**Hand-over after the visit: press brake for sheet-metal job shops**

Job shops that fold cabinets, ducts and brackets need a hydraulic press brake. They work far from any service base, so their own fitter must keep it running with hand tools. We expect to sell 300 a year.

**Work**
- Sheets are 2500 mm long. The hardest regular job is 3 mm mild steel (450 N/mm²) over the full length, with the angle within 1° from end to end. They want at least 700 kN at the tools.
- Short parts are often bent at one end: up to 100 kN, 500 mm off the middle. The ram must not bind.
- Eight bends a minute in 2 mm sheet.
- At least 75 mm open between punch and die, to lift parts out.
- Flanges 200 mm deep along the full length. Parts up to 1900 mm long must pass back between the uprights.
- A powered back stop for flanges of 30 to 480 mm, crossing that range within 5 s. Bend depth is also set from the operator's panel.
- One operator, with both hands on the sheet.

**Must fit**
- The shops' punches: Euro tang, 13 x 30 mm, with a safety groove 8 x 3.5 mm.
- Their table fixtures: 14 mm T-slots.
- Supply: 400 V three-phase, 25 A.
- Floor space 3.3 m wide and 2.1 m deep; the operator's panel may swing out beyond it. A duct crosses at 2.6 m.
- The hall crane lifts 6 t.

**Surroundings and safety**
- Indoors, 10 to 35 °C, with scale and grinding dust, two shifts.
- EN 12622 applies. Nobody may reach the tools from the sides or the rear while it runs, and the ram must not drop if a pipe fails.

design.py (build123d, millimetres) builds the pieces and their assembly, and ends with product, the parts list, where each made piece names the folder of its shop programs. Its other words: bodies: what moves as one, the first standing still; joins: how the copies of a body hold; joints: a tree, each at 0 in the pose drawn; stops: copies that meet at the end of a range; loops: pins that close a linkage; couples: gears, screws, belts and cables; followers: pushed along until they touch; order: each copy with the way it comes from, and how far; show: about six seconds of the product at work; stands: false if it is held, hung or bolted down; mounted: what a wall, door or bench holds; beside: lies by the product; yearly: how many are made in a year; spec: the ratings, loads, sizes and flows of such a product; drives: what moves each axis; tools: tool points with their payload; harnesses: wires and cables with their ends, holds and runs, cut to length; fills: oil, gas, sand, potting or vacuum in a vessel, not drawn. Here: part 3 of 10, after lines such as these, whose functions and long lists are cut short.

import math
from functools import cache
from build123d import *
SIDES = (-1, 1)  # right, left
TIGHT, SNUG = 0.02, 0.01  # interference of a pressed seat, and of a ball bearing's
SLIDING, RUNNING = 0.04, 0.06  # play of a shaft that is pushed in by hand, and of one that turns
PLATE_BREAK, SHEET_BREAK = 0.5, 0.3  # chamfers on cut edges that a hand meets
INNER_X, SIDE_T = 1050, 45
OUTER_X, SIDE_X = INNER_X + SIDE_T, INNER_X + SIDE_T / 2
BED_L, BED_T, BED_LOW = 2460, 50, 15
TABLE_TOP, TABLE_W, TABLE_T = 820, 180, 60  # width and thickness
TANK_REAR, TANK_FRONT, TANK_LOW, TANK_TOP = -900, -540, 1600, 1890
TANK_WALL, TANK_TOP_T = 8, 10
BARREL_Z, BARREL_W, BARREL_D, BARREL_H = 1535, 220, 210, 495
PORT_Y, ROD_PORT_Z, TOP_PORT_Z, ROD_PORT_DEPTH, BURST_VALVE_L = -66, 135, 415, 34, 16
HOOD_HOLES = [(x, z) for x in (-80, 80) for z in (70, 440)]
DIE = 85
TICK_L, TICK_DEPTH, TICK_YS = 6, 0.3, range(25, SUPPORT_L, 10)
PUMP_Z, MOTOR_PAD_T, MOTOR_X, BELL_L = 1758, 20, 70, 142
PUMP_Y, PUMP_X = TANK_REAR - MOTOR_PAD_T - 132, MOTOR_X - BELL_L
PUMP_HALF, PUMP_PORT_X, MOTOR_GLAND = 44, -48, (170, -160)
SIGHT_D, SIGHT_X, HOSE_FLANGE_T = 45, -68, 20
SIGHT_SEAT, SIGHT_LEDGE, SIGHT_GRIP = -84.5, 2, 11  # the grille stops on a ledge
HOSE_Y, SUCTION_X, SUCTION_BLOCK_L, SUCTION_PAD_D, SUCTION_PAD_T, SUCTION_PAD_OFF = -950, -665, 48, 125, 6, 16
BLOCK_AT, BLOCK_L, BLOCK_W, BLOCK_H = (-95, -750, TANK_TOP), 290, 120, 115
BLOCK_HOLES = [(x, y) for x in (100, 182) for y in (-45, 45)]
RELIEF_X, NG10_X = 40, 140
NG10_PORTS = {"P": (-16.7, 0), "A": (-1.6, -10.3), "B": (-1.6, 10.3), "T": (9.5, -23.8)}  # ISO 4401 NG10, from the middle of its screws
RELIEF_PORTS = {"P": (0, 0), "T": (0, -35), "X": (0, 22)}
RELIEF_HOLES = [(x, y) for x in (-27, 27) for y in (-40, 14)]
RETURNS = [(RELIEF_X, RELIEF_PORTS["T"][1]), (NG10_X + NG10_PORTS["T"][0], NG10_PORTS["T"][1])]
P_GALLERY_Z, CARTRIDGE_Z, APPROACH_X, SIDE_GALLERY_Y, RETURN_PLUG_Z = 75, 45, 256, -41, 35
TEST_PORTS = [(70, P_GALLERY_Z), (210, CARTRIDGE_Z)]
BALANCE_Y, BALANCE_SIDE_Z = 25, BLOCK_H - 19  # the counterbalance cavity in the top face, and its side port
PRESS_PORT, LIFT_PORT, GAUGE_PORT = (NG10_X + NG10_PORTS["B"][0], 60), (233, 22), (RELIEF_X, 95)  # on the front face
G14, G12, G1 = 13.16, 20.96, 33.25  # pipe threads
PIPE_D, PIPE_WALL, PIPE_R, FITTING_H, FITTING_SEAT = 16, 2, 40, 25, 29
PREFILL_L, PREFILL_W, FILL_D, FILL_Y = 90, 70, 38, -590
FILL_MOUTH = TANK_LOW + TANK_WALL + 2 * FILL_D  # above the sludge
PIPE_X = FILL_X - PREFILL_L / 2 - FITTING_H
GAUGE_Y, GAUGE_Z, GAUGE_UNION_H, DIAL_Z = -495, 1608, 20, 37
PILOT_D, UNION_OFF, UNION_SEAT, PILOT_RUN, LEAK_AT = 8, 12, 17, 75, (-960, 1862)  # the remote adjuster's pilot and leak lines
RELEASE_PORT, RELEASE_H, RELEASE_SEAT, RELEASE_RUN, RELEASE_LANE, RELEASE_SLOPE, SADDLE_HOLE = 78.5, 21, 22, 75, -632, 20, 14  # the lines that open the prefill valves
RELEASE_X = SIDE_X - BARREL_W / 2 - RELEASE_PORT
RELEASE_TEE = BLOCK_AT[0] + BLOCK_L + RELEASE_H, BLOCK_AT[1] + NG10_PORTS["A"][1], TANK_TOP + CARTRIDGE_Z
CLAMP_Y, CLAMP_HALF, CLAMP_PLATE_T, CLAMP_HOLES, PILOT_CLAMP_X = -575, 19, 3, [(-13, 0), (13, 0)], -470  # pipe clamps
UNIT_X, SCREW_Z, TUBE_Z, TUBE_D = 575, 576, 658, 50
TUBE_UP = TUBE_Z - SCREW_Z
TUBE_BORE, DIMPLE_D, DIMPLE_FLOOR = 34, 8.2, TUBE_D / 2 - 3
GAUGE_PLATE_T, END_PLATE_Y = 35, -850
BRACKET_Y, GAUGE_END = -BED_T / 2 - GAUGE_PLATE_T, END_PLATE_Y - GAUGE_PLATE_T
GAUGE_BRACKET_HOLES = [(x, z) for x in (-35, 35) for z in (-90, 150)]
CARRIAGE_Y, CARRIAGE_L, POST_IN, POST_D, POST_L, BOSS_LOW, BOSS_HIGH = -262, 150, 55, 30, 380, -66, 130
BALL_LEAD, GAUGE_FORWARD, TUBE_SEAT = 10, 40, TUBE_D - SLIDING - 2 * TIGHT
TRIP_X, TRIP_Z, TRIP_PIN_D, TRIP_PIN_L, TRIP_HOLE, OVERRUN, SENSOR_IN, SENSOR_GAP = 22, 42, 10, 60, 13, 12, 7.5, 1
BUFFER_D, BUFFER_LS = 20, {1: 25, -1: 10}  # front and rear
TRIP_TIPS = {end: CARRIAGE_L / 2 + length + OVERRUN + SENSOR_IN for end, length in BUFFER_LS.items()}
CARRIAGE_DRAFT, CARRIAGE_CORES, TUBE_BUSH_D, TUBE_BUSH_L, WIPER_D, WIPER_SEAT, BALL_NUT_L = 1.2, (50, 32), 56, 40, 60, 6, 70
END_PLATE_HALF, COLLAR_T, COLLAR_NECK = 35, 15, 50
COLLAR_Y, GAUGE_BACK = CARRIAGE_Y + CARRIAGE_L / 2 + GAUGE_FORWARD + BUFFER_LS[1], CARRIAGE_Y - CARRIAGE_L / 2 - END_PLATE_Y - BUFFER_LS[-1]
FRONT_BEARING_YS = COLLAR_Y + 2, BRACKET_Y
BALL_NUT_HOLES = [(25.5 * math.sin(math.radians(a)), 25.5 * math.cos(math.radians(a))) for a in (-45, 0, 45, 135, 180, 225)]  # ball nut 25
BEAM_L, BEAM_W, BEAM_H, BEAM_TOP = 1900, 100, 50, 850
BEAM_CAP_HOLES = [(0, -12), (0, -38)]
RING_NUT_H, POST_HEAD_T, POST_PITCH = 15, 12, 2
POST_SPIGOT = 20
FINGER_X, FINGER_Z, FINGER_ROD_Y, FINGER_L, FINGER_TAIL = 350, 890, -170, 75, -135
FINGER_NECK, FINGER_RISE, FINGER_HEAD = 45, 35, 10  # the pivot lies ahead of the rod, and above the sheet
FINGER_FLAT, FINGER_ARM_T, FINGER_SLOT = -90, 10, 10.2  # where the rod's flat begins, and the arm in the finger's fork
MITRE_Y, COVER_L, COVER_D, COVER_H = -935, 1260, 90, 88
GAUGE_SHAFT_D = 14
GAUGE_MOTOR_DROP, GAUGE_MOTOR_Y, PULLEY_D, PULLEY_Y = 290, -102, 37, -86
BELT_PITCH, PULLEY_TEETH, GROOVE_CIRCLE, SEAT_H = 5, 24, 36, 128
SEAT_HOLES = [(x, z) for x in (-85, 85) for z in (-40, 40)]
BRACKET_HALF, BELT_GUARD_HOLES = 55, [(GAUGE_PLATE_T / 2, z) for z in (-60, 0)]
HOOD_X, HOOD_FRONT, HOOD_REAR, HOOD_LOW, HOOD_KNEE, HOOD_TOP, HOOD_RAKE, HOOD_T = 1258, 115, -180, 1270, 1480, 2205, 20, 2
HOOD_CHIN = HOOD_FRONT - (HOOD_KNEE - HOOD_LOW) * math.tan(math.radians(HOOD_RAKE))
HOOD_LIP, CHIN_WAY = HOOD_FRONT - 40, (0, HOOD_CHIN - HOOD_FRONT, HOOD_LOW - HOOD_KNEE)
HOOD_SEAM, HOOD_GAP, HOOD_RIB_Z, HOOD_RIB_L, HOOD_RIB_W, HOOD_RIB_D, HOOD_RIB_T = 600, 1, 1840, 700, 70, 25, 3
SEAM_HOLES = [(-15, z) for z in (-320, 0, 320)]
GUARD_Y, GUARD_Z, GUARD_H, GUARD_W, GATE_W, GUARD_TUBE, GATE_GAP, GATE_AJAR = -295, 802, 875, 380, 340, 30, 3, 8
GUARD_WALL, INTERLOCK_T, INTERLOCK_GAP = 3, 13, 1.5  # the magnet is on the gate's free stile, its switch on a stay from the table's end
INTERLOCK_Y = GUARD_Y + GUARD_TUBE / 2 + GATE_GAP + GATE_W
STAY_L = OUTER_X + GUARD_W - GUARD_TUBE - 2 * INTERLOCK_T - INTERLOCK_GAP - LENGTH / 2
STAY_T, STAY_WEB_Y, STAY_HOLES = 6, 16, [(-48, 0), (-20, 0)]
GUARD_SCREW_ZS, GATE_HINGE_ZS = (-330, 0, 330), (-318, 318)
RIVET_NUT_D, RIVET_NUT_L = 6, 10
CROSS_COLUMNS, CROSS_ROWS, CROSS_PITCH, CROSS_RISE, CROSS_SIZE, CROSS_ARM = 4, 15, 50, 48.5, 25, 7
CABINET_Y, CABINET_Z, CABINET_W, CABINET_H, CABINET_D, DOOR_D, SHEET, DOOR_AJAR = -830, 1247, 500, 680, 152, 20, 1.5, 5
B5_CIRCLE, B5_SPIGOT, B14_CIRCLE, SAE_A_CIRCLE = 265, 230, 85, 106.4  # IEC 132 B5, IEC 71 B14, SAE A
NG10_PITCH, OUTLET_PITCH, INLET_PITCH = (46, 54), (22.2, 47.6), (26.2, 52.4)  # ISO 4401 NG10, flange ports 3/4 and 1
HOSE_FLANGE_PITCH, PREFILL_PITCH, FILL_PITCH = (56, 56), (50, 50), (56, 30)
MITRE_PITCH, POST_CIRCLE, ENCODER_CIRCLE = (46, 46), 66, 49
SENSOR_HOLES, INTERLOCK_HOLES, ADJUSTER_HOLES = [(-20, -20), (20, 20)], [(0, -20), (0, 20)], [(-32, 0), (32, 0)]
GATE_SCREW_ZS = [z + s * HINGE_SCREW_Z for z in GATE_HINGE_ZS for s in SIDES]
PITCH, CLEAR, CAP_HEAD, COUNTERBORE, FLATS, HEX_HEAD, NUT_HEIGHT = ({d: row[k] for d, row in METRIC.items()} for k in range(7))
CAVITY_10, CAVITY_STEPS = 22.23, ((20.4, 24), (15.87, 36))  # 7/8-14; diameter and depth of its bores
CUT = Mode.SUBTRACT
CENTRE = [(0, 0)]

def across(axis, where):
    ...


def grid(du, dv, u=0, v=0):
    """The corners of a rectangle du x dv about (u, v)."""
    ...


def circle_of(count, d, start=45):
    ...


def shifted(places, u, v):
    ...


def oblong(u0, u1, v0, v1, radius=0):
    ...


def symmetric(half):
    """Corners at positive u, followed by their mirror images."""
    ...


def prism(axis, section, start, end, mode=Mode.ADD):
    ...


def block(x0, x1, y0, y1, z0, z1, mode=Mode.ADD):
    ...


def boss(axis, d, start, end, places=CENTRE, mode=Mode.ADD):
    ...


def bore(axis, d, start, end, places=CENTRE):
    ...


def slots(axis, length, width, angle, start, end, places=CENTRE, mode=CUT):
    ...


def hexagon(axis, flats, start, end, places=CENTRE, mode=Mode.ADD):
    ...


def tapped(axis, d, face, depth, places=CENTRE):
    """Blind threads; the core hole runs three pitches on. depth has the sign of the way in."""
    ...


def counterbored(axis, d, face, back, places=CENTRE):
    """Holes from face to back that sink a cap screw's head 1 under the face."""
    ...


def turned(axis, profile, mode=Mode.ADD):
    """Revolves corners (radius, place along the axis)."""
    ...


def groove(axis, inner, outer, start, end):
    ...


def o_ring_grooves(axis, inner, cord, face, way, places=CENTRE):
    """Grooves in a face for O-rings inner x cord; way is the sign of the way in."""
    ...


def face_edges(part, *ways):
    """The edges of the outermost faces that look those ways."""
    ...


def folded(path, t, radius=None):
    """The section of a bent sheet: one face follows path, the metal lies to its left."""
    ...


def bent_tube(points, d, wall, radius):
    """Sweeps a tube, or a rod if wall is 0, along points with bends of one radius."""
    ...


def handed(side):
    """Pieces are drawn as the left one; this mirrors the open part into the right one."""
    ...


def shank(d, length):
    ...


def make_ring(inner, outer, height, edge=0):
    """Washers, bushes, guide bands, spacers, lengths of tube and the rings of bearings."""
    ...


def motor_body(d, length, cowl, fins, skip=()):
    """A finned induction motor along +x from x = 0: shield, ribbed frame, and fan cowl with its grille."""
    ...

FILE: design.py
def make_pump():
    """Internal gear pump, SAE A pump flange at x = 0; the outlet faces up, the inlet the tank."""
    with BuildPart() as pump:
        prism("x", oblong(-PUMP_HALF, PUMP_HALF, -PUMP_HALF, PUMP_HALF, 9), -100, -12)
        prism("x", oblong(-PUMP_HALF - 2, PUMP_HALF + 2, -PUMP_HALF - 2, PUMP_HALF + 2, 14), -124, -100)
        boss("x", 50, -134, -124)
        boss("x", 15, -132, -124, grid(64, 64))
        for angle in (-45, 45):
            slots("x", 80, 6, angle, -129, -124, mode=Mode.ADD)  # ribs of the cover
        hexagon("x", 8, -132, -126, grid(64, 64), CUT)
        prism("x", [(0, -85, 18), (62, 0, 46), (0, 85, 18), (-62, 0, 46)], -12, 0)
        boss("x", 82.55, 0, 6)
        block(-80, -35, -PUMP_HALF - 3, -PUMP_HALF, -22, 22)
        bore("x", 11.1, -12, 0, circle_of(2, SAE_A_CIRCLE, 90))
        bore("x", 20.2, -90, 6)
        bore("z", 16, 20, PUMP_HALF, [(PUMP_PORT_X, 0)])
        bore("z", 10, PUMP_HALF - 14, PUMP_HALF, grid(*OUTLET_PITCH, PUMP_PORT_X))  # flange port 3/4
        bore("y", 25, 20, PUMP_HALF, [(PUMP_PORT_X, 0)])
        bore("y", 10, PUMP_HALF - 14, PUMP_HALF, grid(*INLET_PITCH, PUMP_PORT_X))  # flange port 1
    return pump.part


def make_inlet_elbow():
    """SAE flange 1 with a hose tail toward -x. Its origin is on the pump's inlet."""
    hose = HOSE_Y - PUMP_Y - PUMP_HALF
    with BuildPart() as elbow:
        prism("y", oblong(-32, 32, -38, 38, 8), 0, 78)
        boss("x", 32, -90, -32, [(hose, 0)])
        bore("x", 26, -90, 5, [(hose, 0)])
        bore("y", 25, 0, hose)
        o_ring_grooves("y", 30, 3.5, 0, 1)
        counterbored("y", 10, 78, 0, grid(*INLET_PITCH))
    return elbow.part


def make_hose_flange():
    with BuildPart() as flange:
        prism("x", oblong(-42, 42, -42, 42, 6), 0, HOSE_FLANGE_T)
        bore("x", 25, 0, HOSE_FLANGE_T)
        bore("x", 40.2, HOSE_FLANGE_T - 3, HOSE_FLANGE_T)
        counterbored("x", 8, HOSE_FLANGE_T, 0, grid(*HOSE_FLANGE_PITCH))
        o_ring_grooves("x", 38, 3, 0, 1)
    return flange.part


def make_hose_tail():
    """Welded into the hose flange, whose origin it shares; the hose sinks into its grooves."""
    foot = HOSE_FLANGE_T - 3
    with BuildPart() as tail:
        turned("x", [(12.5, foot), (19.5, foot), (20, foot + 0.5), (20, 59), (19, 60), (16, 60), (16, 107), (15, 110), (12.5, 110)])
        for x in (70, 78, 86, 94):
            groove("x", 30.5, 33, x, x + 4)
    return tail.part


def make_sight_grille():
    """It keeps fingers from the coupling."""
    leg = SIGHT_D / 2 - SIGHT_LEDGE - 0.2
    with BuildPart() as grille:
        boss("z", SIGHT_D - 0.4, 0, 5)
        for x in range(-15, 16, 6):
            slots("z", 2 * round(math.sqrt(18**2 - x**2)), 4, 90, 0, 5, [(x, 0)])
        for s in SIDES:
            prism("x", [(s * y, z) for y, z in ((leg - 1, 0), (leg, 0), (leg, -SIGHT_GRIP), (leg + 0.7, -SIGHT_GRIP), (leg - 0.2, -SIGHT_GRIP - 2.5), (leg - 1, -SIGHT_GRIP - 2.5))], -2.5, 2.5)
    return grille.part


def make_hose_clip():
    with BuildPart() as clip:
        boss("x", 47, -7, 7)
        block(-7, 7, -12, 12, 20, 32)
        bore("x", 45, -7, 7)
    return clip.part


def make_outlet_flange():
    """SAE flange 3/4 with a cutting-ring union for the 16 pipe."""
    with BuildPart() as flange:
        prism("z", oblong(-24, 24, -35, 35, 8), 0, 20)
        boss("z", 24, 20, 36)
        hexagon("z", 30, 36, 58)
        bore("z", 12, 0, 58)
        bore("z", PIPE_D, 45, 58)
        o_ring_grooves("z", 25, 3.5, 0, 1)
        bore("z", CLEAR[10], 0, 20, grid(*OUTLET_PITCH))
    return flange.part


def make_stud_fitting(branches):
    """G1/2 male with cutting-ring unions for the 16 pipe: an elbow toward +x, or a tee."""
    level = [(0, FITTING_H)]
    with BuildPart() as fitting:
        boss("z", G12, -14, 0)
        hexagon("z", 27, 0, 8)
        block(-11.5, 11.5, -11.5, 11.5, 8, FITTING_H + 12)
        for s in branches:
            boss("x", 22, 0, s * 20, level)
            hexagon("x", 30, s * 20, s * 42, level)
        for s in branches:
            bore("x", 12, 0, s * 42, level)
            bore("x", PIPE_D, s * FITTING_SEAT, s * 42, level)
        bore("z", 13, -14, FITTING_H + 7)
    return fitting.part


def make_pilot_union():
    with BuildPart() as union:
        boss("z", G14, -12, 18)  # G1/4 male
        hexagon("z", 19, 0, 7)
        hexagon("z", 17, 14, 29)
        bore("z", 5, -12, 29)
        bore("z", 8, 17, 29)
    return union.part


def make_pilot_fitting(tee):
    """G1/4 male with cutting-ring unions for the 8 pipe: an elbow toward +x, or a tee whose run goes straight on."""
    nut, mouth = RELEASE_SEAT - 3, RELEASE_SEAT + 12
    branches = [("x", 0, [(0, RELEASE_H)]), ("z", RELEASE_H, CENTRE)][:1 + tee]
    with BuildPart() as fitting:
        boss("z", G14, -12, 0)
        hexagon("z", 19, 0, 7)
        block(-7, 7, -7, 7, 7, RELEASE_H + 8)
        for axis, root, place in branches:
            boss(axis, G14, root, root + nut, place)
            hexagon(axis, 17, root + nut, root + mouth, place)
        for axis, root, place in branches:
            bore(axis, 5, root, root + mouth, place)
            bore(axis, PILOT_D, root + RELEASE_SEAT, root + mouth, place)
        bore("z", 5.5, -12, RELEASE_H + 3)
    return fitting.part


def make_port_plug():
    with BuildPart() as plug:
        boss("z", G14, -10, 0)  # G1/4 male
        boss("z", 18, 0, 5)
        hexagon("z", 6, 0, 5, mode=CUT)
    return plug.part


def make_valve_block():
    """Its origin is the middle of the lower edge of its inlet end. Passages"""
    front, lift = BLOCK_W / 2, LIFT_PORT[0]
    ng10 = {name: (NG10_X + x, y) for name, (x, y) in NG10_PORTS.items()}
    approach, balance, risers = [(APPROACH_X, CARTRIDGE_Z)], [(lift, BALANCE_Y)], [(lift, SIDE_GALLERY_Y), (lift, ng10["A"][1])]
    with BuildPart() as manifold:
        block(0, BLOCK_L, -front, front, 0, BLOCK_H)
        counterbored("z", 10, BLOCK_H, 0, BLOCK_HOLES)
        tapped("z", 6, BLOCK_H, -14, grid(*NG10_PITCH, NG10_X))  # NG10 subplate
        tapped("z", 10, BLOCK_H, -18, shifted(RELIEF_HOLES, RELIEF_X, 0))
        # Pump line, to both valves; both returns go straight down
        bore("x", 12, 0, ng10["P"][0] + 6, [(0, P_GALLERY_Z)])
        tapped("x", G12, 0, 15, [(0, P_GALLERY_Z)])
        bore("z", 10, P_GALLERY_Z, BLOCK_H, [ng10["P"], (RELIEF_X, 0)])
        bore("z", 10, 0, BLOCK_H, RETURNS)
        o_ring_grooves("z", 25, 3.5, 0, 1, RETURNS)
        # B to the cylinder tops
        bore("z", 10, PRESS_PORT[1], BLOCK_H, [ng10["B"]])
        bore("y", 12, ng10["B"][1] - 6, front, [PRESS_PORT])
        # A along the block, and out of its end to the prefill valves' pilots; the gallery of the rod sides crosses under it
        bore("z", 10, CARTRIDGE_Z, BLOCK_H, [ng10["A"]])
        bore("x", 11, ng10["A"][0] - 6, BLOCK_L, [(ng10["A"][1], CARTRIDGE_Z)])
        bore("y", 12, SIDE_GALLERY_Y - 6, front, [LIFT_PORT])
        tapped("y", G12, front, -15, [PRESS_PORT, LIFT_PORT])
        # Approach valve: the rod sides at its side, A at its nose
        tapped("y", CAVITY_10, -front, 13, approach)  # cavity 10
        for d, depth in (*CAVITY_STEPS, (10, front + ng10["A"][1])):
            bore("y", d, -front, depth - front, approach)
        bore("x", 9, lift - 9, BLOCK_L, [(SIDE_GALLERY_Y, CARTRIDGE_Z)])
        bore("z", 10, LIFT_PORT[1], BLOCK_H, risers[:1])
        tapped("x", G14, BLOCK_L, -13, [(ng10["A"][1], CARTRIDGE_Z), (SIDE_GALLERY_Y, CARTRIDGE_Z)])
        # Counterbalance valve: the rod sides at its nose (port 1), A at its side (port 2), whence its check lets the ram be lifted
        tapped("z", CAVITY_10, BLOCK_H, -13, balance)  # cavity 10
        for d, depth in (*CAVITY_STEPS, (10, BLOCK_H - LIFT_PORT[1])):
            bore("z", d, BLOCK_H, BLOCK_H - depth, balance)
        bore("y", 9, ng10["A"][1] - 9, front, [(lift, BALANCE_SIDE_Z)])
        bore("z", 10, CARTRIDGE_Z, BLOCK_H, risers[1:])
        tapped("z", G14, BLOCK_H, -13, risers)
        # The relief valve's pilot, to the gauge and the remote adjuster
        bore("z", 5, GAUGE_PORT[1], BLOCK_H, [(RELIEF_X, RELIEF_PORTS["X"][1])])
        bore("y", 6, RELIEF_PORTS["X"][1] - 3, front, [GAUGE_PORT])
        tapped("y", G14, front, -13, [GAUGE_PORT, (lift, BALANCE_SIDE_Z)])
        # Test points on the pump line, on A and on the return
        for port, gallery in zip(TEST_PORTS, "PA"):
            bore("y", 6, -front, ng10[gallery][1], [port])
        tapped("y", G14, -front, 13, TEST_PORTS)
        bore("x", 6, 0, RELIEF_X, [(RELIEF_PORTS["T"][1], RETURN_PLUG_Z)])
        tapped("x", G14, 0, 13, [(RELIEF_PORTS["T"][1], RETURN_PLUG_Z)])
    return manifold.part


def solenoid(d, start, end, z):
    """A coil along y with its cap nut and, on top, its plug."""
    way = math.copysign(1, end - start)
    boss("y", d, start, end, [(0, z)])
    boss("y", 0.65 * d, end, end + way * 18, [(0, z)])
    block(-14, 14, start + way * 12, start + way * 42, z, z + d / 2 + 28)


def make_relief_valve():
    """Main stage, pilot stage with its adjuster, and the unloading solenoid on top."""
    with BuildPart() as valve:
        prism("z", oblong(-39, 39, -54, 30, 6), 0, 50)
        prism("z", oblong(-17, 17, -52, 28, 4), 50, 92)
        block(-32, 32, -29, 3, 50, 92)
        hexagon("x", 19, -39, -32, [(-13, 74)])
        hexagon("x", 6, -39, -35, [(-13, 74)], CUT)
        hexagon("x", 12, -43, -39, [(-38, 28), (12, 28)])  # plugs
        hexagon("y", 27, -72, -52, [(0, 72)])
        boss("y", 22, -105, -72, [(0, 72)])
        prism("z", oblong(-17, 17, -50, 24, 4), 92, 140)
        block(-23, 23, -29, 3, 92, 140)
        boss("y", 42, -105, -50, [(0, 118)])
        boss("y", 28, -120, -105, [(0, 118)])
        block(0, 48, -98, -70, 104, 132)
        bore("z", CLEAR[10], 0, 50, RELIEF_HOLES)
        bore("z", 10, 0, 20, [RELIEF_PORTS["P"], RELIEF_PORTS["T"]])
        bore("z", 5, 0, 20, [RELIEF_PORTS["X"]])
        o_ring_grooves("z", 12, 2, 0, 1, [RELIEF_PORTS["P"], RELIEF_PORTS["T"]])
        o_ring_grooves("z", 7, 2, 0, 1, [RELIEF_PORTS["X"]])
    return valve.part


def make_directional_valve():
    """NG10 valve, its spool along y."""
    with BuildPart() as valve:
        prism("y", oblong(-35, 35, 0, 80, 4), -50, 50)
        for s in SIDES:
            solenoid(62, s * 50, s * 128, 42)
        bore("z", CLEAR[6], 0, 30, grid(*NG10_PITCH))
        bore("z", COUNTERBORE[6], 30, 80, grid(*NG10_PITCH))
        bore("z", 10, 0, 20, list(NG10_PORTS.values()))
        o_ring_grooves("z", 12, 2, 0, 1, list(NG10_PORTS.values()))
    return valve.part


def make_cartridge(coil):
    """Cartridge 10, with a solenoid or with an adjusting screw."""
    with BuildPart() as valve:
        turned("z", [(0, -32), (7.9, -32), (7.9, -12), (11.115, -12), (11.115, 0), (0, 0)])
        hexagon("z", 27, 0, 10)
        boss("z", 38 if coil else 22, 10, 52 if coil else 36)
        hexagon("z", 17, 36, 60 if coil else 44)
        boss("z", 8, 44, 68 if coil else 56)
        if coil:
            block(0, 45, -14, 14, 17, 45)
    return valve.part


def make_burst_valve():
    """It passes the 15 l/min of the fast approach, and holds the ram if a lift pipe lets go."""
    return make_ring(9, G12, BURST_VALVE_L, 0.6)


def make_prefill_valve():
    """On the barrel at z = 0; the press line enters its end, the tank line its -y face, the pilot line either side."""
    half = PREFILL_W / 2
    with BuildPart() as valve:
        prism("z", oblong(-half, half, -half, half, 2), 0, PREFILL_L)
        counterbored("z", 8, PREFILL_L, 0, grid(*PREFILL_PITCH))
        bore("z", 25, 0, 25)
        o_ring_grooves("z", 30, 3.5, 0, 1)
        for s in SIDES:
            bore("x", G14, s * half, s * (half - 13), [(0, RELEASE_PORT)])
        bore("z", 12, 0, PREFILL_L)
        bore("z", G12, PREFILL_L - 15, PREFILL_L)
        bore("y", 34, -half, -16, [(0, PREFILL_L / 2)])
        bore("y", 6, -half, 12 - half, shifted(grid(*FILL_PITCH[::-1]), 0, PREFILL_L / 2))
    return valve.part


def make_fill_flange():
    with BuildPart() as flange:
        prism("y", oblong(-38, 38, -30, 30, 8), -12, 0)
        bore("y", FILL_D - 4, -12, 0)
        bore("y", FILL_D + 0.2, -12, -6)
        bore("y", CLEAR[6], -12, 0, grid(*FILL_PITCH))
        o_ring_grooves("y", 38, 3, 0, -1)
    return flange.part


def fill_line():
    """From the prefill valve down under the oil: corners, diameter, wall and bend radius."""
    run = FILL_Y - (PORT_Y - PREFILL_W / 2 - 6)
    return [(0, 0, 0), (0, run, 0), (0, run, FILL_MOUTH - BARREL_Z - TOP_PORT_Z)], FILL_D, 2, 2 * FILL_D


def make_fill_pipe():
    with BuildPart() as pipe:
        bent_tube(*fill_line())
    return pipe.part


def make_pipe_grommet():
    with BuildPart() as grommet:
        turned("z", [(FILL_D / 2, -TANK_TOP_T - 4), (FILL_D / 2 + 3, -TANK_TOP_T - 4), (FILL_D / 2 + 5, -TANK_TOP_T), (FILL_D / 2 + 4, -TANK_TOP_T),
                     (FILL_D / 2 + 4, 0), (FILL_D / 2 + 9, 0), (FILL_D / 2 + 9, 3), (FILL_D / 2, 3)])
    return grommet.part


def pump_line():
    """From the pump's outlet over the tank's edge to the valve block."""
    rise = TANK_TOP + P_GALLERY_Z - (PUMP_Z + PUMP_HALF + 45)
    return [(0, 0, 0), (0, 0, rise), (0, BLOCK_AT[1] - FITTING_SEAT - PUMP_Y, rise)], PIPE_D, PIPE_WALL, PIPE_R


def make_pump_pipe():
    with BuildPart() as pipe:
        bent_tube(*pump_line())
    return pipe.part

def cylinder_line(side, port):
    """From a tee on the valve block: how far out its pipe turns forward, and how far forward it ends."""
    return side * PIPE_X - BLOCK_AT[0] - port[0], PORT_Y - FITTING_SEAT - (BLOCK_AT[1] + BLOCK_W / 2 + FITTING_H)


def press_line(side):
    """To the top of a cylinder, from the middle of the tee."""
    out, forward = cylinder_line(side, PRESS_PORT)
    return [(side * FITTING_SEAT, 0, 0), (out, 0, 0), (out, forward, 0)], PIPE_D, PIPE_WALL, PIPE_R


def make_press_pipe(side):
    with BuildPart() as pipe:
        bent_tube(*press_line(side))
    return pipe.part


def lift_line(side):
    """To the rod side of a cylinder, from the middle of the tee."""
    out, forward = cylinder_line(side, LIFT_PORT)
    port, drop = out + side * PREFILL_L, BARREL_Z + ROD_PORT_Z - TANK_TOP - LIFT_PORT[1]
    return [(side * FITTING_SEAT, 0, 0), (out, 0, 0), (out, forward - 85, 0), (port, forward - 85, drop), (port, forward, drop)], PIPE_D, PIPE_WALL, PIPE_R


def make_lift_pipe(side):
    with BuildPart() as pipe:
        bent_tube(*lift_line(side))
    return pipe.part


def release_line(side):
    """From the middle of the tee along the tank's top, ahead of the lids, to a prefill valve, which opens only while the pump lifts the ram."""
    x, y, z = RELEASE_TEE
    out, lane, drop = side * RELEASE_X - x, RELEASE_LANE - y, TANK_TOP + PILOT_D / 2 - z
    ramp = -drop / math.tan(math.radians(RELEASE_SLOPE))
    start = [(RELEASE_SEAT, 0, 0), (RELEASE_RUN, 0, 0)] if side > 0 else [(0, RELEASE_SEAT, 0)]
    turn = start[-1][0]
    return [*start, (turn, lane, 0), (turn + side * ramp, lane, drop), (out, lane, drop), (out, PORT_Y - RELEASE_SEAT - y, drop)], PILOT_D, 1.5, 3 * PILOT_D


def make_release_pipe(side):
    with BuildPart() as pipe:
        bent_tube(*release_line(side))
    return pipe.part


def make_pipe_saddle():
    """One-sided."""
    r, t = PILOT_D / 2 + 0.25, SHEET
    middle = PILOT_D - r
    with BuildPart() as saddle:
        boss("x", 2 * (r + t), -8, 8, [(0, middle)])
        block(-8, 8, -r - t, r + t, -r, middle, CUT)
        prism("x", folded([(r, middle), (r, 0), (SADDLE_HOLE + 8, 0)], t, 1), -8, 8)
        bore("x", 2 * r, -8, 8, [(0, middle)])
        bore("z", CLEAR[6], 0, t, [(0, SADDLE_HOLE)])
    return saddle.part


def pilot_line():
    """From the valve block along the tank's top and down its front to the gauge."""
    end = 12 - INNER_X - BLOCK_AT[0] - GAUGE_PORT[0]
    forward, drop = GAUGE_Y - UNION_OFF - (BLOCK_AT[1] + BLOCK_W / 2 + UNION_SEAT), GAUGE_Z - TANK_TOP - GAUGE_PORT[1]
    return [(0, 0, 0), (0, PILOT_RUN, 0), (end + 45, PILOT_RUN, 0), (end + 45, forward, 0), (end + 45, forward, drop), (end, forward, drop)], PILOT_D, 1.5, 3 * PILOT_D


def make_pilot_pipe():
    with BuildPart() as pipe:
        bent_tube(*pilot_line())
    return pipe.part


def leak_line():
    """From the tank's front wall to the remote adjuster, whose oil it takes back."""
    forward, drop = GAUGE_Y + UNION_OFF - TANK_FRONT - UNION_SEAT, GAUGE_Z - LEAK_AT[1]
    return [(0, 0, 0), (0, forward, 0), (0, forward, drop), (12 - INNER_X - LEAK_AT[0], forward, drop)], PILOT_D, 1.5, 3 * PILOT_D


def make_leak_pipe():
    with BuildPart() as pipe:
        bent_tube(*leak_line())
    return pipe.part


def make_pipe_clamp(d):
    """Half of a stacking clamp, over a pipe along y."""
    with BuildPart() as clamp:
        prism("z", oblong(-21, 21, -15, 15, 3), 0.5, CLAMP_HALF)
        bore("y", d, -15, 15)
        bore("z", CLEAR[6], 0, CLAMP_HALF, CLAMP_HOLES)
        bore("z", 12, CLAMP_HALF - 7, CLAMP_HALF, CLAMP_HOLES)
    return clamp.part


def make_clamp_plate():
    with BuildPart() as plate:
        prism("z", oblong(-21, 21, -15, 15, 3), 0, CLAMP_PLATE_T)
        boss("z", 11.5, 0, CLAMP_PLATE_T + 6.5, CLAMP_HOLES)
        bore("z", 6, 0, CLAMP_PLATE_T + 6.5, CLAMP_HOLES)
    return plate.part


def make_clamp_post():
    """It stands on the tank's top under the pilot pipe."""
    with BuildPart() as post:
        block(-20, 20, -7.5, 7.5, CLAMP_HALF - GAUGE_PORT[1], 0)
        tapped("z", 6, 0, -12, CLAMP_HOLES)
    return post.part


def make_pressure_adjuster():
    """Remote relief valve on the side plate at x = 0; its pilot and leak unions pass through the plate and its top takes the gauge."""
    unions = [(s * UNION_OFF, 0) for s in SIDES]
    with BuildPart() as valve:
        block(-44, 0, -45, 45, -18, 14)
        boss("x", 16, 0, SIDE_T + 8, unions)
        hexagon("x", 17, SIDE_T + 8, SIDE_T + 24, unions)
        boss("y", 20, 45, 62, [(-26, -2)])
        bore("y", 10, 45, 62, [(-26, -2)])
        bore("x", 5, -28, SIDE_T + 24, unions)
        bore("y", 3, -UNION_OFF, 0, [(-26, 0)])
        bore("x", PILOT_D, SIDE_T + 12, SIDE_T + 24, unions)
        bore("z", G14, -3, 14, [(-26, 0)])
        bore("x", CLEAR[6], -44, 0, ADJUSTER_HOLES)
    return valve.part


def make_adjuster_knob():
    with BuildPart() as knob:
        turned("z", [(0, -16), (4.97, -16), (4.97, 1), (17, 1), (17, 28, 4), (0, 28)])
        bore("z", 6, 1, 28, circle_of(10, 37, 10))
    return knob.part


def make_gauge_union():
    """G1/4 male below; its swivel nut draws the gauge down without turning it. In one piece"""
    with BuildPart() as union:
        boss("z", G14, -11, 7)
        hexagon("z", 19, 0, 5)
        hexagon("z", 17, 7, GAUGE_UNION_H)
        bore("z", G14, GAUGE_UNION_H - 11, GAUGE_UNION_H)
        bore("z", 3, -11, GAUGE_UNION_H)
    return union.part


def make_pressure_gauge():
    """A 63 dial facing -x on a G1/4 male stem."""
    dial = [(0, DIAL_Z)]
    with BuildPart() as gauge:
        boss("z", G14, -11, 1)
        hexagon("z", 14, 1, 8)
        boss("x", 63, -18, 12, dial)
        boss("x", 68, -24, -18, dial)
        bore("x", 58, -24, -21, dial)
        with Locations(across("x", -21)), Locations(*dial), PolarLocations(26, 21, -45, 270, endpoint=True):
            Box(4, 1, 2 * TICK_DEPTH, mode=CUT)  # a tick for each 20 bar
        prism("x", shifted([(7, -9), (9, -6), (-16, 16)], 0, DIAL_Z), -22, -21)  # hand
    return gauge.part


# ---------------------------------------------------------------- back gauge; the origins of a unit's pieces lie on its screw

def make_gauge_bracket():
    with BuildPart() as bracket:
        prism("y", symmetric([(BRACKET_HALF - 15, -116), (BRACKET_HALF, -101), (BRACKET_HALF, 178)]), 0, GAUGE_PLATE_T)
        bore("y", TUBE_SEAT, 0, GAUGE_PLATE_T, [(0, TUBE_UP)])  # the tube is pressed in
        bore("y", 35, 0, 12)  # housing seat 6003, in which the left screw's bearing floats
        bore("y", 25, 0, GAUGE_PLATE_T)
        counterbored("y", 12, 0, GAUGE_PLATE_T, GAUGE_BRACKET_HOLES)
        bore("x", 8, 0, BRACKET_HALF, [(GAUGE_PLATE_T / 2, TUBE_UP)])
        for s in SIDES:
            tapped("x", 5, s * BRACKET_HALF, -s * 11, BELT_GUARD_HOLES)
    return bracket.part


def make_guide_tube():
    """The screws of bracket, end plate and collar stand in dimples, and take the thrust; the left tube is turned half round."""
    with BuildPart() as tube:
        boss("z", TUBE_D - SLIDING, 0, -BED_T / 2 - GAUGE_END)
        chamfer(tube.edges().filter_by(GeomType.CIRCLE), 1)
        bore("z", TUBE_BORE, 0, -BED_T / 2 - GAUGE_END)
        slots("x", 56, 14, 90, -TUBE_D, 0, [(0, BRACKET_Y - 38 - GAUGE_END)])  # cables run inside it
        for s in SIDES:
            bore("x", DIMPLE_D, s * DIMPLE_FLOOR, s * TUBE_D, [(0, BRACKET_Y + GAUGE_PLATE_T / 2 - GAUGE_END), (0, GAUGE_PLATE_T / 2)])
            bore("y", DIMPLE_D, s * DIMPLE_FLOOR, s * TUBE_D, [(0, GAUGE_PLATE_T / 2)])
        bore("y", DIMPLE_D, -DIMPLE_FLOOR, -TUBE_D, [(0, COLLAR_Y + COLLAR_T / 2 - GAUGE_END)])
    return tube.part


def make_end_plate():
    """Its rear face lies at y = 0."""
    with BuildPart() as plate:
        block(-END_PLATE_HALF, END_PLATE_HALF, 0, GAUGE_PLATE_T, -46, TUBE_UP + 37)
        bore("y", TUBE_D, 0, GAUGE_PLATE_T, [(0, TUBE_UP)])
        bore("y", 40, 0, 17.5)  # seat of a 3203 bearing
        bore("y", 33, 0, GAUGE_PLATE_T)
        bore("y", TRIP_HOLE, 0, GAUGE_PLATE_T, [(TRIP_X, TRIP_Z)])
        bore("x", 8, TRIP_X, END_PLATE_HALF, [(GAUGE_PLATE_T - SENSOR_IN, TRIP_Z)])  # sensor M8
        bore("x", 8, -END_PLATE_HALF, 0, [(GAUGE_PLATE_T / 2, TUBE_UP)])
        bore("z", 8, TUBE_UP, TUBE_UP + 37, [(0, GAUGE_PLATE_T / 2)])
        tapped("y", 5, 0, 14, grid(*MITRE_PITCH))
    return plate.part


def make_ball_screw(side):
    """25 x 10 with machined ends, along y; y = 0 is the rear face of the end plate. The right one ends with its overhung pulley, a belt's width short of the bracket."""
    shoulder, end = (y - GAUGE_END for y in ((FRONT_BEARING_YS[0], PULLEY_Y + 10) if side < 0 else (BRACKET_Y, BRACKET_Y + 12)))
    tracks = [corner for y in range(45, int(shoulder) - 5, BALL_LEAD) for corner in ((12.5, y - 2.5), (10.7, y), (12.5, y + 2.5))]
    with BuildPart() as screw:
        turned("y", [(0, -32), (6 + TIGHT / 2, -32), (6 + TIGHT / 2, -8), (8.5, -8), (8.5, 17.5), (12.5, 17.5), *tracks, (12.5, shoulder - 2), (10.5, shoulder), (8.5, shoulder), (8.5, end), (0, end)])
        slots("z", 16, 4, 90, 3.5, 7, [(0, -21)])
        if side < 0:
            slots("z", 16, 5, 90, 5.5, 9, [(0, PULLEY_Y - GAUGE_END)])
    return screw.part


def make_ball_nut():
    with BuildPart() as nut:
        boss("y", 62, 0, 12)
        for s in SIDES:
            block(s * 24, s * 32, 0, 12, -31, 31, CUT)
        boss("y", 39.97, -BALL_NUT_L, 0)
        bore("y", 25.1, -BALL_NUT_L, 12)
        bore("y", CLEAR[6], 0, 12, BALL_NUT_HOLES)
    return nut.part


def make_carriage_casting(side, stock=0):
    """It is parted through the boss of the post; stock lies on the ends of body and boss."""
    top, edge = TUBE_UP + 38, -POST_IN - 32
    with BuildPart() as casting:
        extrude(across("y", 0) * oblong(edge - 2, 0, -42, top - 2), 48, both=True, taper=CARRIAGE_DRAFT)
        prism("z", [(0, -46), (0, 46), (-31, 46), (-36, 32, 8), (edge, 32, 31), (edge, -32, 31), (-36, -32, 8), (-31, -46)], -50, top, Mode.INTERSECT)
        extrude(across("y", 0) * oblong(-37, 37, -44, top, 16), CARRIAGE_L / 2 + stock, both=True, taper=CARRIAGE_DRAFT)
        boss("z", 56, BOSS_LOW - 2 * stock, BOSS_HIGH + 2 * stock, [(-POST_IN, 0)])
        for end, way in ((-39, -1), (top - 5, 1)):  # cones blend the boss into the lug
            with Locations(at(-POST_IN, 0, end, "z" if way > 0 else "-z")):
                Cone(31.8, 28, 12, align=(Align.CENTER, Align.CENTER, Align.MIN))
        for end, way in ((BOSS_LOW, -1), (BOSS_HIGH, 1)) if stock else ():
            prism("x", [(y, end + way * z) for y, z in ((-30, stock), (0, stock + 0.7), (30, stock), (30, 10), (-30, 10))], edge, -POST_IN + 30, CUT)
        handed(side)
    return casting.part


def make_carriage(side):
    half, post = CARRIAGE_L / 2, [(-side * POST_IN, 0)]
    with BuildPart() as carriage:
        add(make_carriage_casting(side))
        bore("z", POST_D + 0.5, BOSS_LOW, BOSS_HIGH, post)
        for d, z in zip(CARRIAGE_CORES, (TUBE_UP, 0)):
            bore("y", d, -half, half, [(0, z)])
            bore("x", 6, 0, side * 40, [(-20, z)])  # grease nipples and their spot faces
            bore("x", 12, side * 35, side * 40, [(-20, z)])
        bore("y", TUBE_BUSH_D, -half, half, [(0, TUBE_UP)])  # grease lies between the two bushes
        for s in SIDES:
            bore("y", WIPER_D, s * half, s * (half - WIPER_SEAT), [(0, TUBE_UP)])
        bore("y", 40, half - BALL_NUT_L - 2, half)  # nut housing 25
        tapped("y", 6, half, -15, BALL_NUT_HOLES)
        for end in SIDES if side < 0 else ():  # buffers and trip pins
            tapped("y", 6, end * half, -end * 15, [(end * TRIP_X, TRIP_Z)])
            bore("y", TRIP_PIN_D - TIGHT, end * half, end * (TRIP_TIPS[end] - TRIP_PIN_L - 2), [(-end * TRIP_X, TRIP_Z)])
    return carriage.part


def make_gauge_collar():
    """On the right guide tube: the forward stop, the seat of its end switch, and the hanger of the screw's bearing behind the pulley."""
    top, shoulder, neck = TUBE_UP + 37, TRIP_Z - 10, COLLAR_NECK / 2
    with BuildPart() as collar:
        prism("y", symmetric([(neck, -neck, neck - 1), (neck, shoulder, 2), (END_PLATE_HALF, shoulder, 2), (END_PLATE_HALF, top, 4)]), 0, COLLAR_T)
        bore("y", TUBE_D, 0, COLLAR_T, [(0, TUBE_UP)])
        bore("y", 35, 0, COLLAR_T)  # housing seat 6003; the bearing floats
        bore("y", TRIP_HOLE, 0, COLLAR_T, [(-TRIP_X, TRIP_Z)])
        bore("x", 8, -END_PLATE_HALF, -TRIP_X, [(SENSOR_IN, TRIP_Z)])  # sensor M8
        bore("z", 8, TUBE_UP, top, [(0, COLLAR_T / 2)])
    return collar.part


def make_buffer(length):
    with BuildPart() as buffer:
        turned("z", [*shank(6, 12), (BUFFER_D / 2, 0), (BUFFER_D / 2, length, 2), (0, length)])
    return buffer.part


def make_gauge_post():
    """Threaded M30 x 2; its origin is under the beam. Its spigot ends short of the head's top, to take the weld."""
    r, neck = POST_D / 2, -POST_HEAD_T
    with BuildPart() as post:
        turned("z", [(0, -POST_L), (r - 1.5, -POST_L), (r, 1.5 - POST_L), (r, neck), (POST_SPIGOT / 2 - 0.1, neck), (POST_SPIGOT / 2 - 0.1, -4), (0, -4)])
    return post.part


def make_post_head():
    with BuildPart() as head:
        boss("z", 84, -POST_HEAD_T, 0)
        bore("z", POST_SPIGOT, -POST_HEAD_T, 0)
        bore("z", CLEAR[8], -POST_HEAD_T, 0, circle_of(2, POST_CIRCLE, 0))
    return head.part


def make_gauge_beam():
    """An extrusion with a T-slot behind and two flutes on top; its origin is the middle of its top."""
    w = BEAM_W / 2
    with BuildPart() as beam:
        prism("x", oblong(-w, w, -BEAM_H, 0, 2), -BEAM_L / 2, BEAM_L / 2)
        for section in (oblong(14, w - 7, 7 - BEAM_H, -9, 3), oblong(18 - w, -14, 7 - BEAM_H, -9, 3), oblong(-w, 5 - w, -30.1, -19.9), oblong(4.5 - w, 12 - w, -33, -17, 1),
                        oblong(-24, -18, -2, 0), oblong(18, 24, -2, 0)):
            prism("x", section, -BEAM_L / 2, BEAM_L / 2, CUT)
        tapped("z", 8, -BEAM_H, 20, [(s * (UNIT_X - POST_IN) + x, y) for s in SIDES for x, y in circle_of(2, POST_CIRCLE, 0)])
        for s in SIDES:
            tapped("x", 6, s * BEAM_L / 2, -s * 16, BEAM_CAP_HOLES)
    return beam.part


def make_beam_cap():
    with BuildPart() as cap:
        prism("x", oblong(-BEAM_W / 2, BEAM_W / 2, -BEAM_H, 0, 2), -1.5, 1.5)  # closes the T-slot
        bore("x", CLEAR[6], -1.5, 1.5, BEAM_CAP_HOLES)
    return cap.part


def make_finger_saddle():
    """It sits astride the beam; its origin is the middle of the beam's top."""
    w, rod = BEAM_W / 2, [(0, FINGER_Z - BEAM_TOP)]
    with BuildPart() as saddle:
        prism("x", [(-w, 0), (w + 0.2, 0), (w + 0.2, -10), (w + 10, -10), (w + 10, 62), (-w - 15, 62), (-w - 15, -45), (-w, -45)], -20, 20)
        bore("y", 20, 2 - w, w + 10, rod)
        bore("y", 10, -w - 15, w, rod)  # M10 for the fine screw
        slots("y", 26, 10, 0, -w - 15, -w, [(0, -BEAM_H / 2)])
        bore("z", 6, rod[0][1], 62, [(0, 25)])
    return saddle.part


def make_slot_nut():
    """T-nut 10; its neck keys the saddle to the beam's slot."""
    with BuildPart() as nut:
        prism("x", symmetric([(7.5, -6), (7.5, 0), (4.95, 0), (4.95, 7)]), -7.5, 7.5)
        bore("z", 8, -6, 7)
    return nut.part


def make_finger_rod():
    """Its origin is its front end; its rear end lies on the fine screw."""
    with BuildPart() as rod:
        boss("y", 19.92, FINGER_TAIL, 0)
        chamfer(rod.edges().sort_by(Axis.Y)[0], 1)
        block(-10, 10, FINGER_FLAT, 0, 8, 10, CUT)  # the clamp knob bears on this flat
    return rod.part


def make_finger_arm():
    """Welded to the rod's end; its origin is the pivot. The finger rests against the front of its head, and thrown up, on its top."""
    head, foot = FINGER_HEAD, -FINGER_NECK
    with BuildPart() as arm:
        prism("x", [(foot, -FINGER_RISE - 8), (foot + 20, -FINGER_RISE - 8, 10), (head, -2 * head), (head, head, head), (-head, head), (-head, -head, 10),
                    (foot + 12, 8 - FINGER_RISE, 10), (foot, 8 - FINGER_RISE)], -FINGER_ARM_T / 2, FINGER_ARM_T / 2)
        bore("x", 6.1, -FINGER_ARM_T / 2, FINGER_ARM_T / 2)
    return arm.part


def make_gauge_finger():
    """Its face lies below the pivot, so the sheet's push holds it down; it tips up if the sheet lifts it."""
    tip = TABLE_TOP + DIE + 1 - FINGER_Z - FINGER_RISE
    with BuildPart() as finger:
        prism("x", [(-9, -9), (1, tip), (FINGER_L, tip), (FINGER_L, tip + 12), (45, tip + 12, 9), (18, 9), (-9, 9)], -15, 15)
        block(-FINGER_SLOT / 2, FINGER_SLOT / 2, -9, FINGER_HEAD, tip, 9, CUT)
        bore("x", 6 - TIGHT, -15, 15)
    return finger.part


def make_mitre_box():
    """Its flange lies on the end plate at y = 0."""
    shaft = MITRE_Y - GAUGE_END
    with BuildPart() as box:
        prism("y", oblong(-30, 30, -30, 30, 4), -80, 0)
        boss("z", 16, 30, COVER_H / 2 - SHEET, [(0, shaft)])
        bore("z", 5, 28, COVER_H / 2, [(0, shaft)])
        bore("y", 32, -9, 0)
        bore("y", 22.2, shaft, 0)
        bore("y", 41, shaft, shaft + 20.1)
        bore("x", 41, 0, 20.1, [(shaft, 0)])
        bore("x", 24.2, -30, 30, [(shaft, 0)])
        bore("y", CLEAR[5], -80, 0, grid(*MITRE_PITCH))
        bore("x", 4, -30, -20, [(shaft + y, 0) for y in (-ENCODER_CIRCLE / 2, ENCODER_CIRCLE / 2)])
    return box.part


def make_gauge_shaft():
    with BuildPart() as shaft:
        boss("x", GAUGE_SHAFT_D - SLIDING, -UNIT_X - 60, UNIT_X + 44)
        slots("z", 40, 5, 0, GAUGE_SHAFT_D / 2 - 3, GAUGE_SHAFT_D, [(s * UNIT_X, 0) for s in SIDES])  # keyed shaft 14
    return shaft.part


def make_gauge_encoder():
    with BuildPart() as encoder:
        turned("z", [(12.1, 0), (30, 0), (30, 6), (20, 6), (20, 30), (29, 30), (29, 40), (20, 40), (20, 88, 3), (0, 88), (0, 34), (12.1, 34)])
        bore("z", CLEAR[4], 0, 6, circle_of(2, ENCODER_CIRCLE, 0))
        bore("z", 8, 30, 40, circle_of(2, ENCODER_CIRCLE, 0))
        bore("x", 7, -20, 0, [(0, 25)])  # reaches the hub's set screw
        groove("z", 24, 26, 21, 29)
    return encoder.part


def make_gauge_cover():
    with BuildPart() as cover:
        prism("x", folded([(-1, COVER_H / 2), (-COVER_D, COVER_H / 2), (-COVER_D, -COVER_H / 2), (15 - COVER_D, -COVER_H / 2)], SHEET), -COVER_L / 2, COVER_L / 2)
        bore("z", CLEAR[5], 0, COVER_H, [(s * UNIT_X, MITRE_Y - GAUGE_END) for s in SIDES])
    return cover.part


def make_motor_seat():
    """A top hat on the bed."""
    deep = GAUGE_MOTOR_Y + BED_T / 2
    with BuildPart() as seat:
        prism("z", folded([(-105, -4), (-62, -4), (-62, deep), (62, deep), (62, -4), (105, -4)], 4), -SEAT_H / 2, SEAT_H / 2)
        prism("x", folded([(deep, -SEAT_H / 2), (deep, -SEAT_H / 2 - 10), (-4, -SEAT_H / 2 - 10)], 4), -52, 52)
        bore("y", 70.2, deep, deep + 4)  # IEC 71 B14 input
        bore("y", CLEAR[6], deep, deep + 4, circle_of(4, B14_CIRCLE))
        slots("y", 19, CLEAR[8], 90, -4, 0, SEAT_HOLES)
    return seat.part


def make_gauge_motor():
    with BuildPart() as motor:
        motor_body(136, 215, 70, 28, skip=[(150, 210)])
        boss("x", 70, -2.5, 0)  # IEC 71 B14 motor
        prism("y", oblong(25, 105, -40, 40, 8), -100, -45)
        bore("x", 6, 0, 12, circle_of(4, B14_CIRCLE))
        bore("x", 16.2, -2.5, 140)
    return motor.part


PULLEY_GROOVES = circle_of(PULLEY_TEETH, GROOVE_CIRCLE)


def make_pulley(shaft):
    """For a 5M belt 15 wide, along x."""
    with BuildPart() as pulley:
        turned("x", [(shaft / 2, -10), (22, -10), (22, -8.5), (PULLEY_D / 2, -8.5), (PULLEY_D / 2, 8.5), (22, 8.5), (22, 10), (shaft / 2, 10)])
        block(-10, 10, -2.5, 2.5, 0, shaft / 2 + 2.3, CUT)
        bore("z", 5, -PULLEY_D / 2, 0)
        bore("x", 3.2, -8.5, 8.5, PULLEY_GROOVES)
    return pulley.part


def make_timing_belt():
    half = GAUGE_MOTOR_DROP // 2
    wraps = [(x, z + math.copysign(half, z)) for x, z in PULLEY_GROOVES if abs(z) > 1]
    strands = [(s * GROOVE_CIRCLE / 2, z) for s in SIDES for z in range(-half, half + 1, BELT_PITCH)]
    with BuildPart() as belt:
        slots("y", GAUGE_MOTOR_DROP + PULLEY_D + 4, PULLEY_D + 4, 90, -7.5, 7.5, mode=Mode.ADD)
        slots("y", GAUGE_MOTOR_DROP + PULLEY_D, PULLEY_D, 90, -7.5, 7.5)
        boss("y", 3, -7.5, 7.5, wraps + strands)
    return belt.part


def make_belt_guard():
    """A channel on the right gauge bracket, from the motor seat to over the pulley."""
    half, back, low, high = BRACKET_HALF + SHEET, GAUGE_MOTOR_Y - BRACKET_Y, SEAT_H / 2 + 6 - GAUGE_MOTOR_DROP, 30
    with BuildPart() as guard:
        prism("z", folded([(-half, GAUGE_PLATE_T - 2), (-half, back), (half, back), (half, GAUGE_PLATE_T - 2)], SHEET), low, high - 4)
        prism("x", folded([(-2, high), (back, high), (back, high - 10)], SHEET), 5 - half, half - 5)
        slots("y", 2 * high + COLLAR_NECK + 6, COLLAR_NECK + 6, 90, back, 0, [(0, high)])
        bore("x", CLEAR[5], -half, half, BELT_GUARD_HOLES)
    return guard.part


def make_proximity_switch():
    with BuildPart() as switch:
        boss("z", 8, 0, 45)  # sensor M8, its face at z = 0
    return switch.part


# ---------------------------------------------------------------- hood, guards and switches

def hood_front(start, end):
    """A length of the hood's raked chin, face and top flange; z = 0 is its lower edge."""
    knee, top = HOOD_KNEE - HOOD_LOW, HOOD_TOP - HOOD_LOW
    prism("x", folded([(HOOD_CHIN, 0), (HOOD_FRONT, knee), (HOOD_FRONT, top), (HOOD_LIP, top)], HOOD_T), start, end)


def break_hood_edges(front, *ends):
    lip = front.edges().filter_by_position(Axis.Y, HOOD_LIP - 0.01, HOOD_LIP + 0.01).filter_by(Axis.X)
    chin = [e for e in face_edges(front, CHIN_WAY) if e.length > 2 * HOOD_T]
    chamfer([*face_edges(front, *ends), *chin, *lip], SHEET_BREAK)


def make_hood(dressed=True):
    """The panel between the cylinder covers."""
    with BuildPart() as hood:
        hood_front(HOOD_GAP - HOOD_SEAM, HOOD_SEAM - HOOD_GAP)
        if dressed:
            break_hood_edges(hood, "x", "-x")
        bore("y", CLEAR[5], HOOD_FRONT - HOOD_T, HOOD_FRONT, symmetric(shifted(SEAM_HOLES, HOOD_SEAM, HOOD_RIB_Z - HOOD_LOW)))
    return hood.part


def make_cylinder_cover(side, dressed=True):
    """Its origin lies under the cylinder's axis."""
    with BuildPart() as cover:
        hood_front(HOOD_SEAM - SIDE_X, HOOD_X - HOOD_T - SIDE_X)
        if dressed:
            break_hood_edges(cover, "-x")
        bore("y", CLEAR[8], HOOD_FRONT - HOOD_T, HOOD_FRONT, shifted(HOOD_HOLES, 0, BARREL_Z - HOOD_LOW))
        handed(side)
    return cover.part


def make_hood_rib():
    """A channel behind each seam, welded to the cylinder cover."""
    half = HOOD_RIB_W / 2
    with BuildPart() as rib:
        prism("z", folded([(half, -HOOD_RIB_D), (half, 0), (-half, 0), (-half, -HOOD_RIB_D)], HOOD_RIB_T), -HOOD_RIB_L / 2, HOOD_RIB_L / 2)
        bore("y", CLEAR[5], -HOOD_RIB_T, 0, SEAM_HOLES)
    return rib.part


def make_hood_cheek(side, dressed=True):
    knee, top = HOOD_KNEE - HOOD_LOW, HOOD_TOP - HOOD_LOW
    with BuildPart() as cheek:
        prism("z", folded([(-45, HOOD_REAR), (0, HOOD_REAR), (0, HOOD_FRONT)], HOOD_T), 0, top)
        prism("x", [(HOOD_CHIN, 0), (HOOD_FRONT, 0), (HOOD_FRONT, knee)], -HOOD_T, 0, CUT)
        if dressed:
            rim = face_edges(cheek, "z", "-z", "y", "-x", (0, -CHIN_WAY[2], CHIN_WAY[1]))
            chamfer([e for e in rim if e.length > HOOD_T + 0.1], SHEET_BREAK)
        bore("x", 14, -HOOD_T, 0, [(-18, 50)])
        handed(side)
    return cheek.part


def make_hood_spacer():
    return make_ring(CLEAR[8], 20, HOOD_FRONT - HOOD_T - BARREL_D / 2)


def mitred_tube(length):
    """Square tube along z about its middle; its long side lies in x = 0 and its short side toward +x."""
    half = GUARD_TUBE / 2
    prism("z", oblong(0, GUARD_TUBE, -half, half, GUARD_WALL + 1), -length / 2, length / 2)
    prism("z", oblong(GUARD_WALL, GUARD_TUBE - GUARD_WALL, GUARD_WALL - half, half - GUARD_WALL, 1), -length / 2, length / 2, CUT)
    for s in SIDES:
        prism("y", [(-1, s * (length / 2 + 1)), (GUARD_TUBE + 1, s * (length / 2 + 1)), (GUARD_TUBE + 1, s * (length / 2 - GUARD_TUBE - 1))], -half, half, CUT)


def make_guard_tube(length):
    with BuildPart() as tube:
        mitred_tube(length)
    return tube.part


def make_wall_stile():
    with BuildPart() as stile:
        mitred_tube(GUARD_H)
        for d, start in ((CLEAR[8], 0), (COUNTERBORE[8], GUARD_WALL)):
            bore("x", d, start, GUARD_TUBE, [(0, z) for z in GUARD_SCREW_ZS])
    return stile.part


def make_guard_post():
    with BuildPart() as post:
        mitred_tube(GUARD_H)
        bore("x", RIVET_NUT_D, 0, GUARD_WALL, [(0, z) for z in GATE_SCREW_ZS])
    return post.part


def make_rivet_nut():
    return make_ring(4, RIVET_NUT_D, RIVET_NUT_L)  # without the bulge that setting raises


def make_gate_pad():
    """The gate shuts on one behind each hinge."""
    with BuildPart() as pad:
        block(-10, 10, 0, GATE_GAP, -20, 20)
    return pad.part


def make_hinge_stile():
    half = GUARD_TUBE / 2
    with BuildPart() as stile:
        mitred_tube(GUARD_H)
        bore("y", RIVET_NUT_D, half - GUARD_WALL, half, [(half, z) for z in GATE_SCREW_ZS])
    return stile.part


def make_gate_stile():
    half = GUARD_TUBE / 2
    with BuildPart() as stile:
        mitred_tube(GUARD_H)
        bore("y", RIVET_NUT_D, half - GUARD_WALL, half, shifted(INTERLOCK_HOLES, half, 0))
    return stile.part


def make_interlock_stay():
    """Its origin is on the table's end. It stays under the table's top where the die slides out."""
    half, back, edge = TABLE_TOP - GUARD_Z - 1, STAY_L - STAY_T, INTERLOCK_Y + GUARD_TUBE / 2
    with BuildPart() as stay:
        prism("z", folded([(back, edge), (back, STAY_WEB_Y), (0, STAY_WEB_Y), (0, STAY_HOLES[0][0] - 12)], STAY_T), -half, half)
        prism("x", oblong(edge - GUARD_TUBE, edge, -30, 30, 3), back, STAY_L)
        bore("x", CLEAR[8], 0, STAY_T, STAY_HOLES)
        bore("x", 4, back, STAY_L, shifted(INTERLOCK_HOLES, INTERLOCK_Y, 0))
    return stay.part


CROSS = symmetric([(u / 2, s * v / 2) for s in SIDES for u, v in [(CROSS_SIZE, CROSS_ARM), (CROSS_ARM, CROSS_ARM), (CROSS_ARM, CROSS_SIZE)][::s]])


def make_cross_hole():
    """The room of one cross, with both its edges broken."""
    with BuildPart() as patch:
        boss("z", CROSS_PITCH, 0, SHEET)
        prism("z", CROSS, 0, SHEET, CUT)
        chamfer([e for e in face_edges(patch, "z", "-z") if e.geom_type == GeomType.LINE], SHEET_BREAK)
    with BuildPart() as hole:
        boss("z", CROSS_PITCH, 0, SHEET)
        add(patch.part, mode=CUT)
    return hole.part
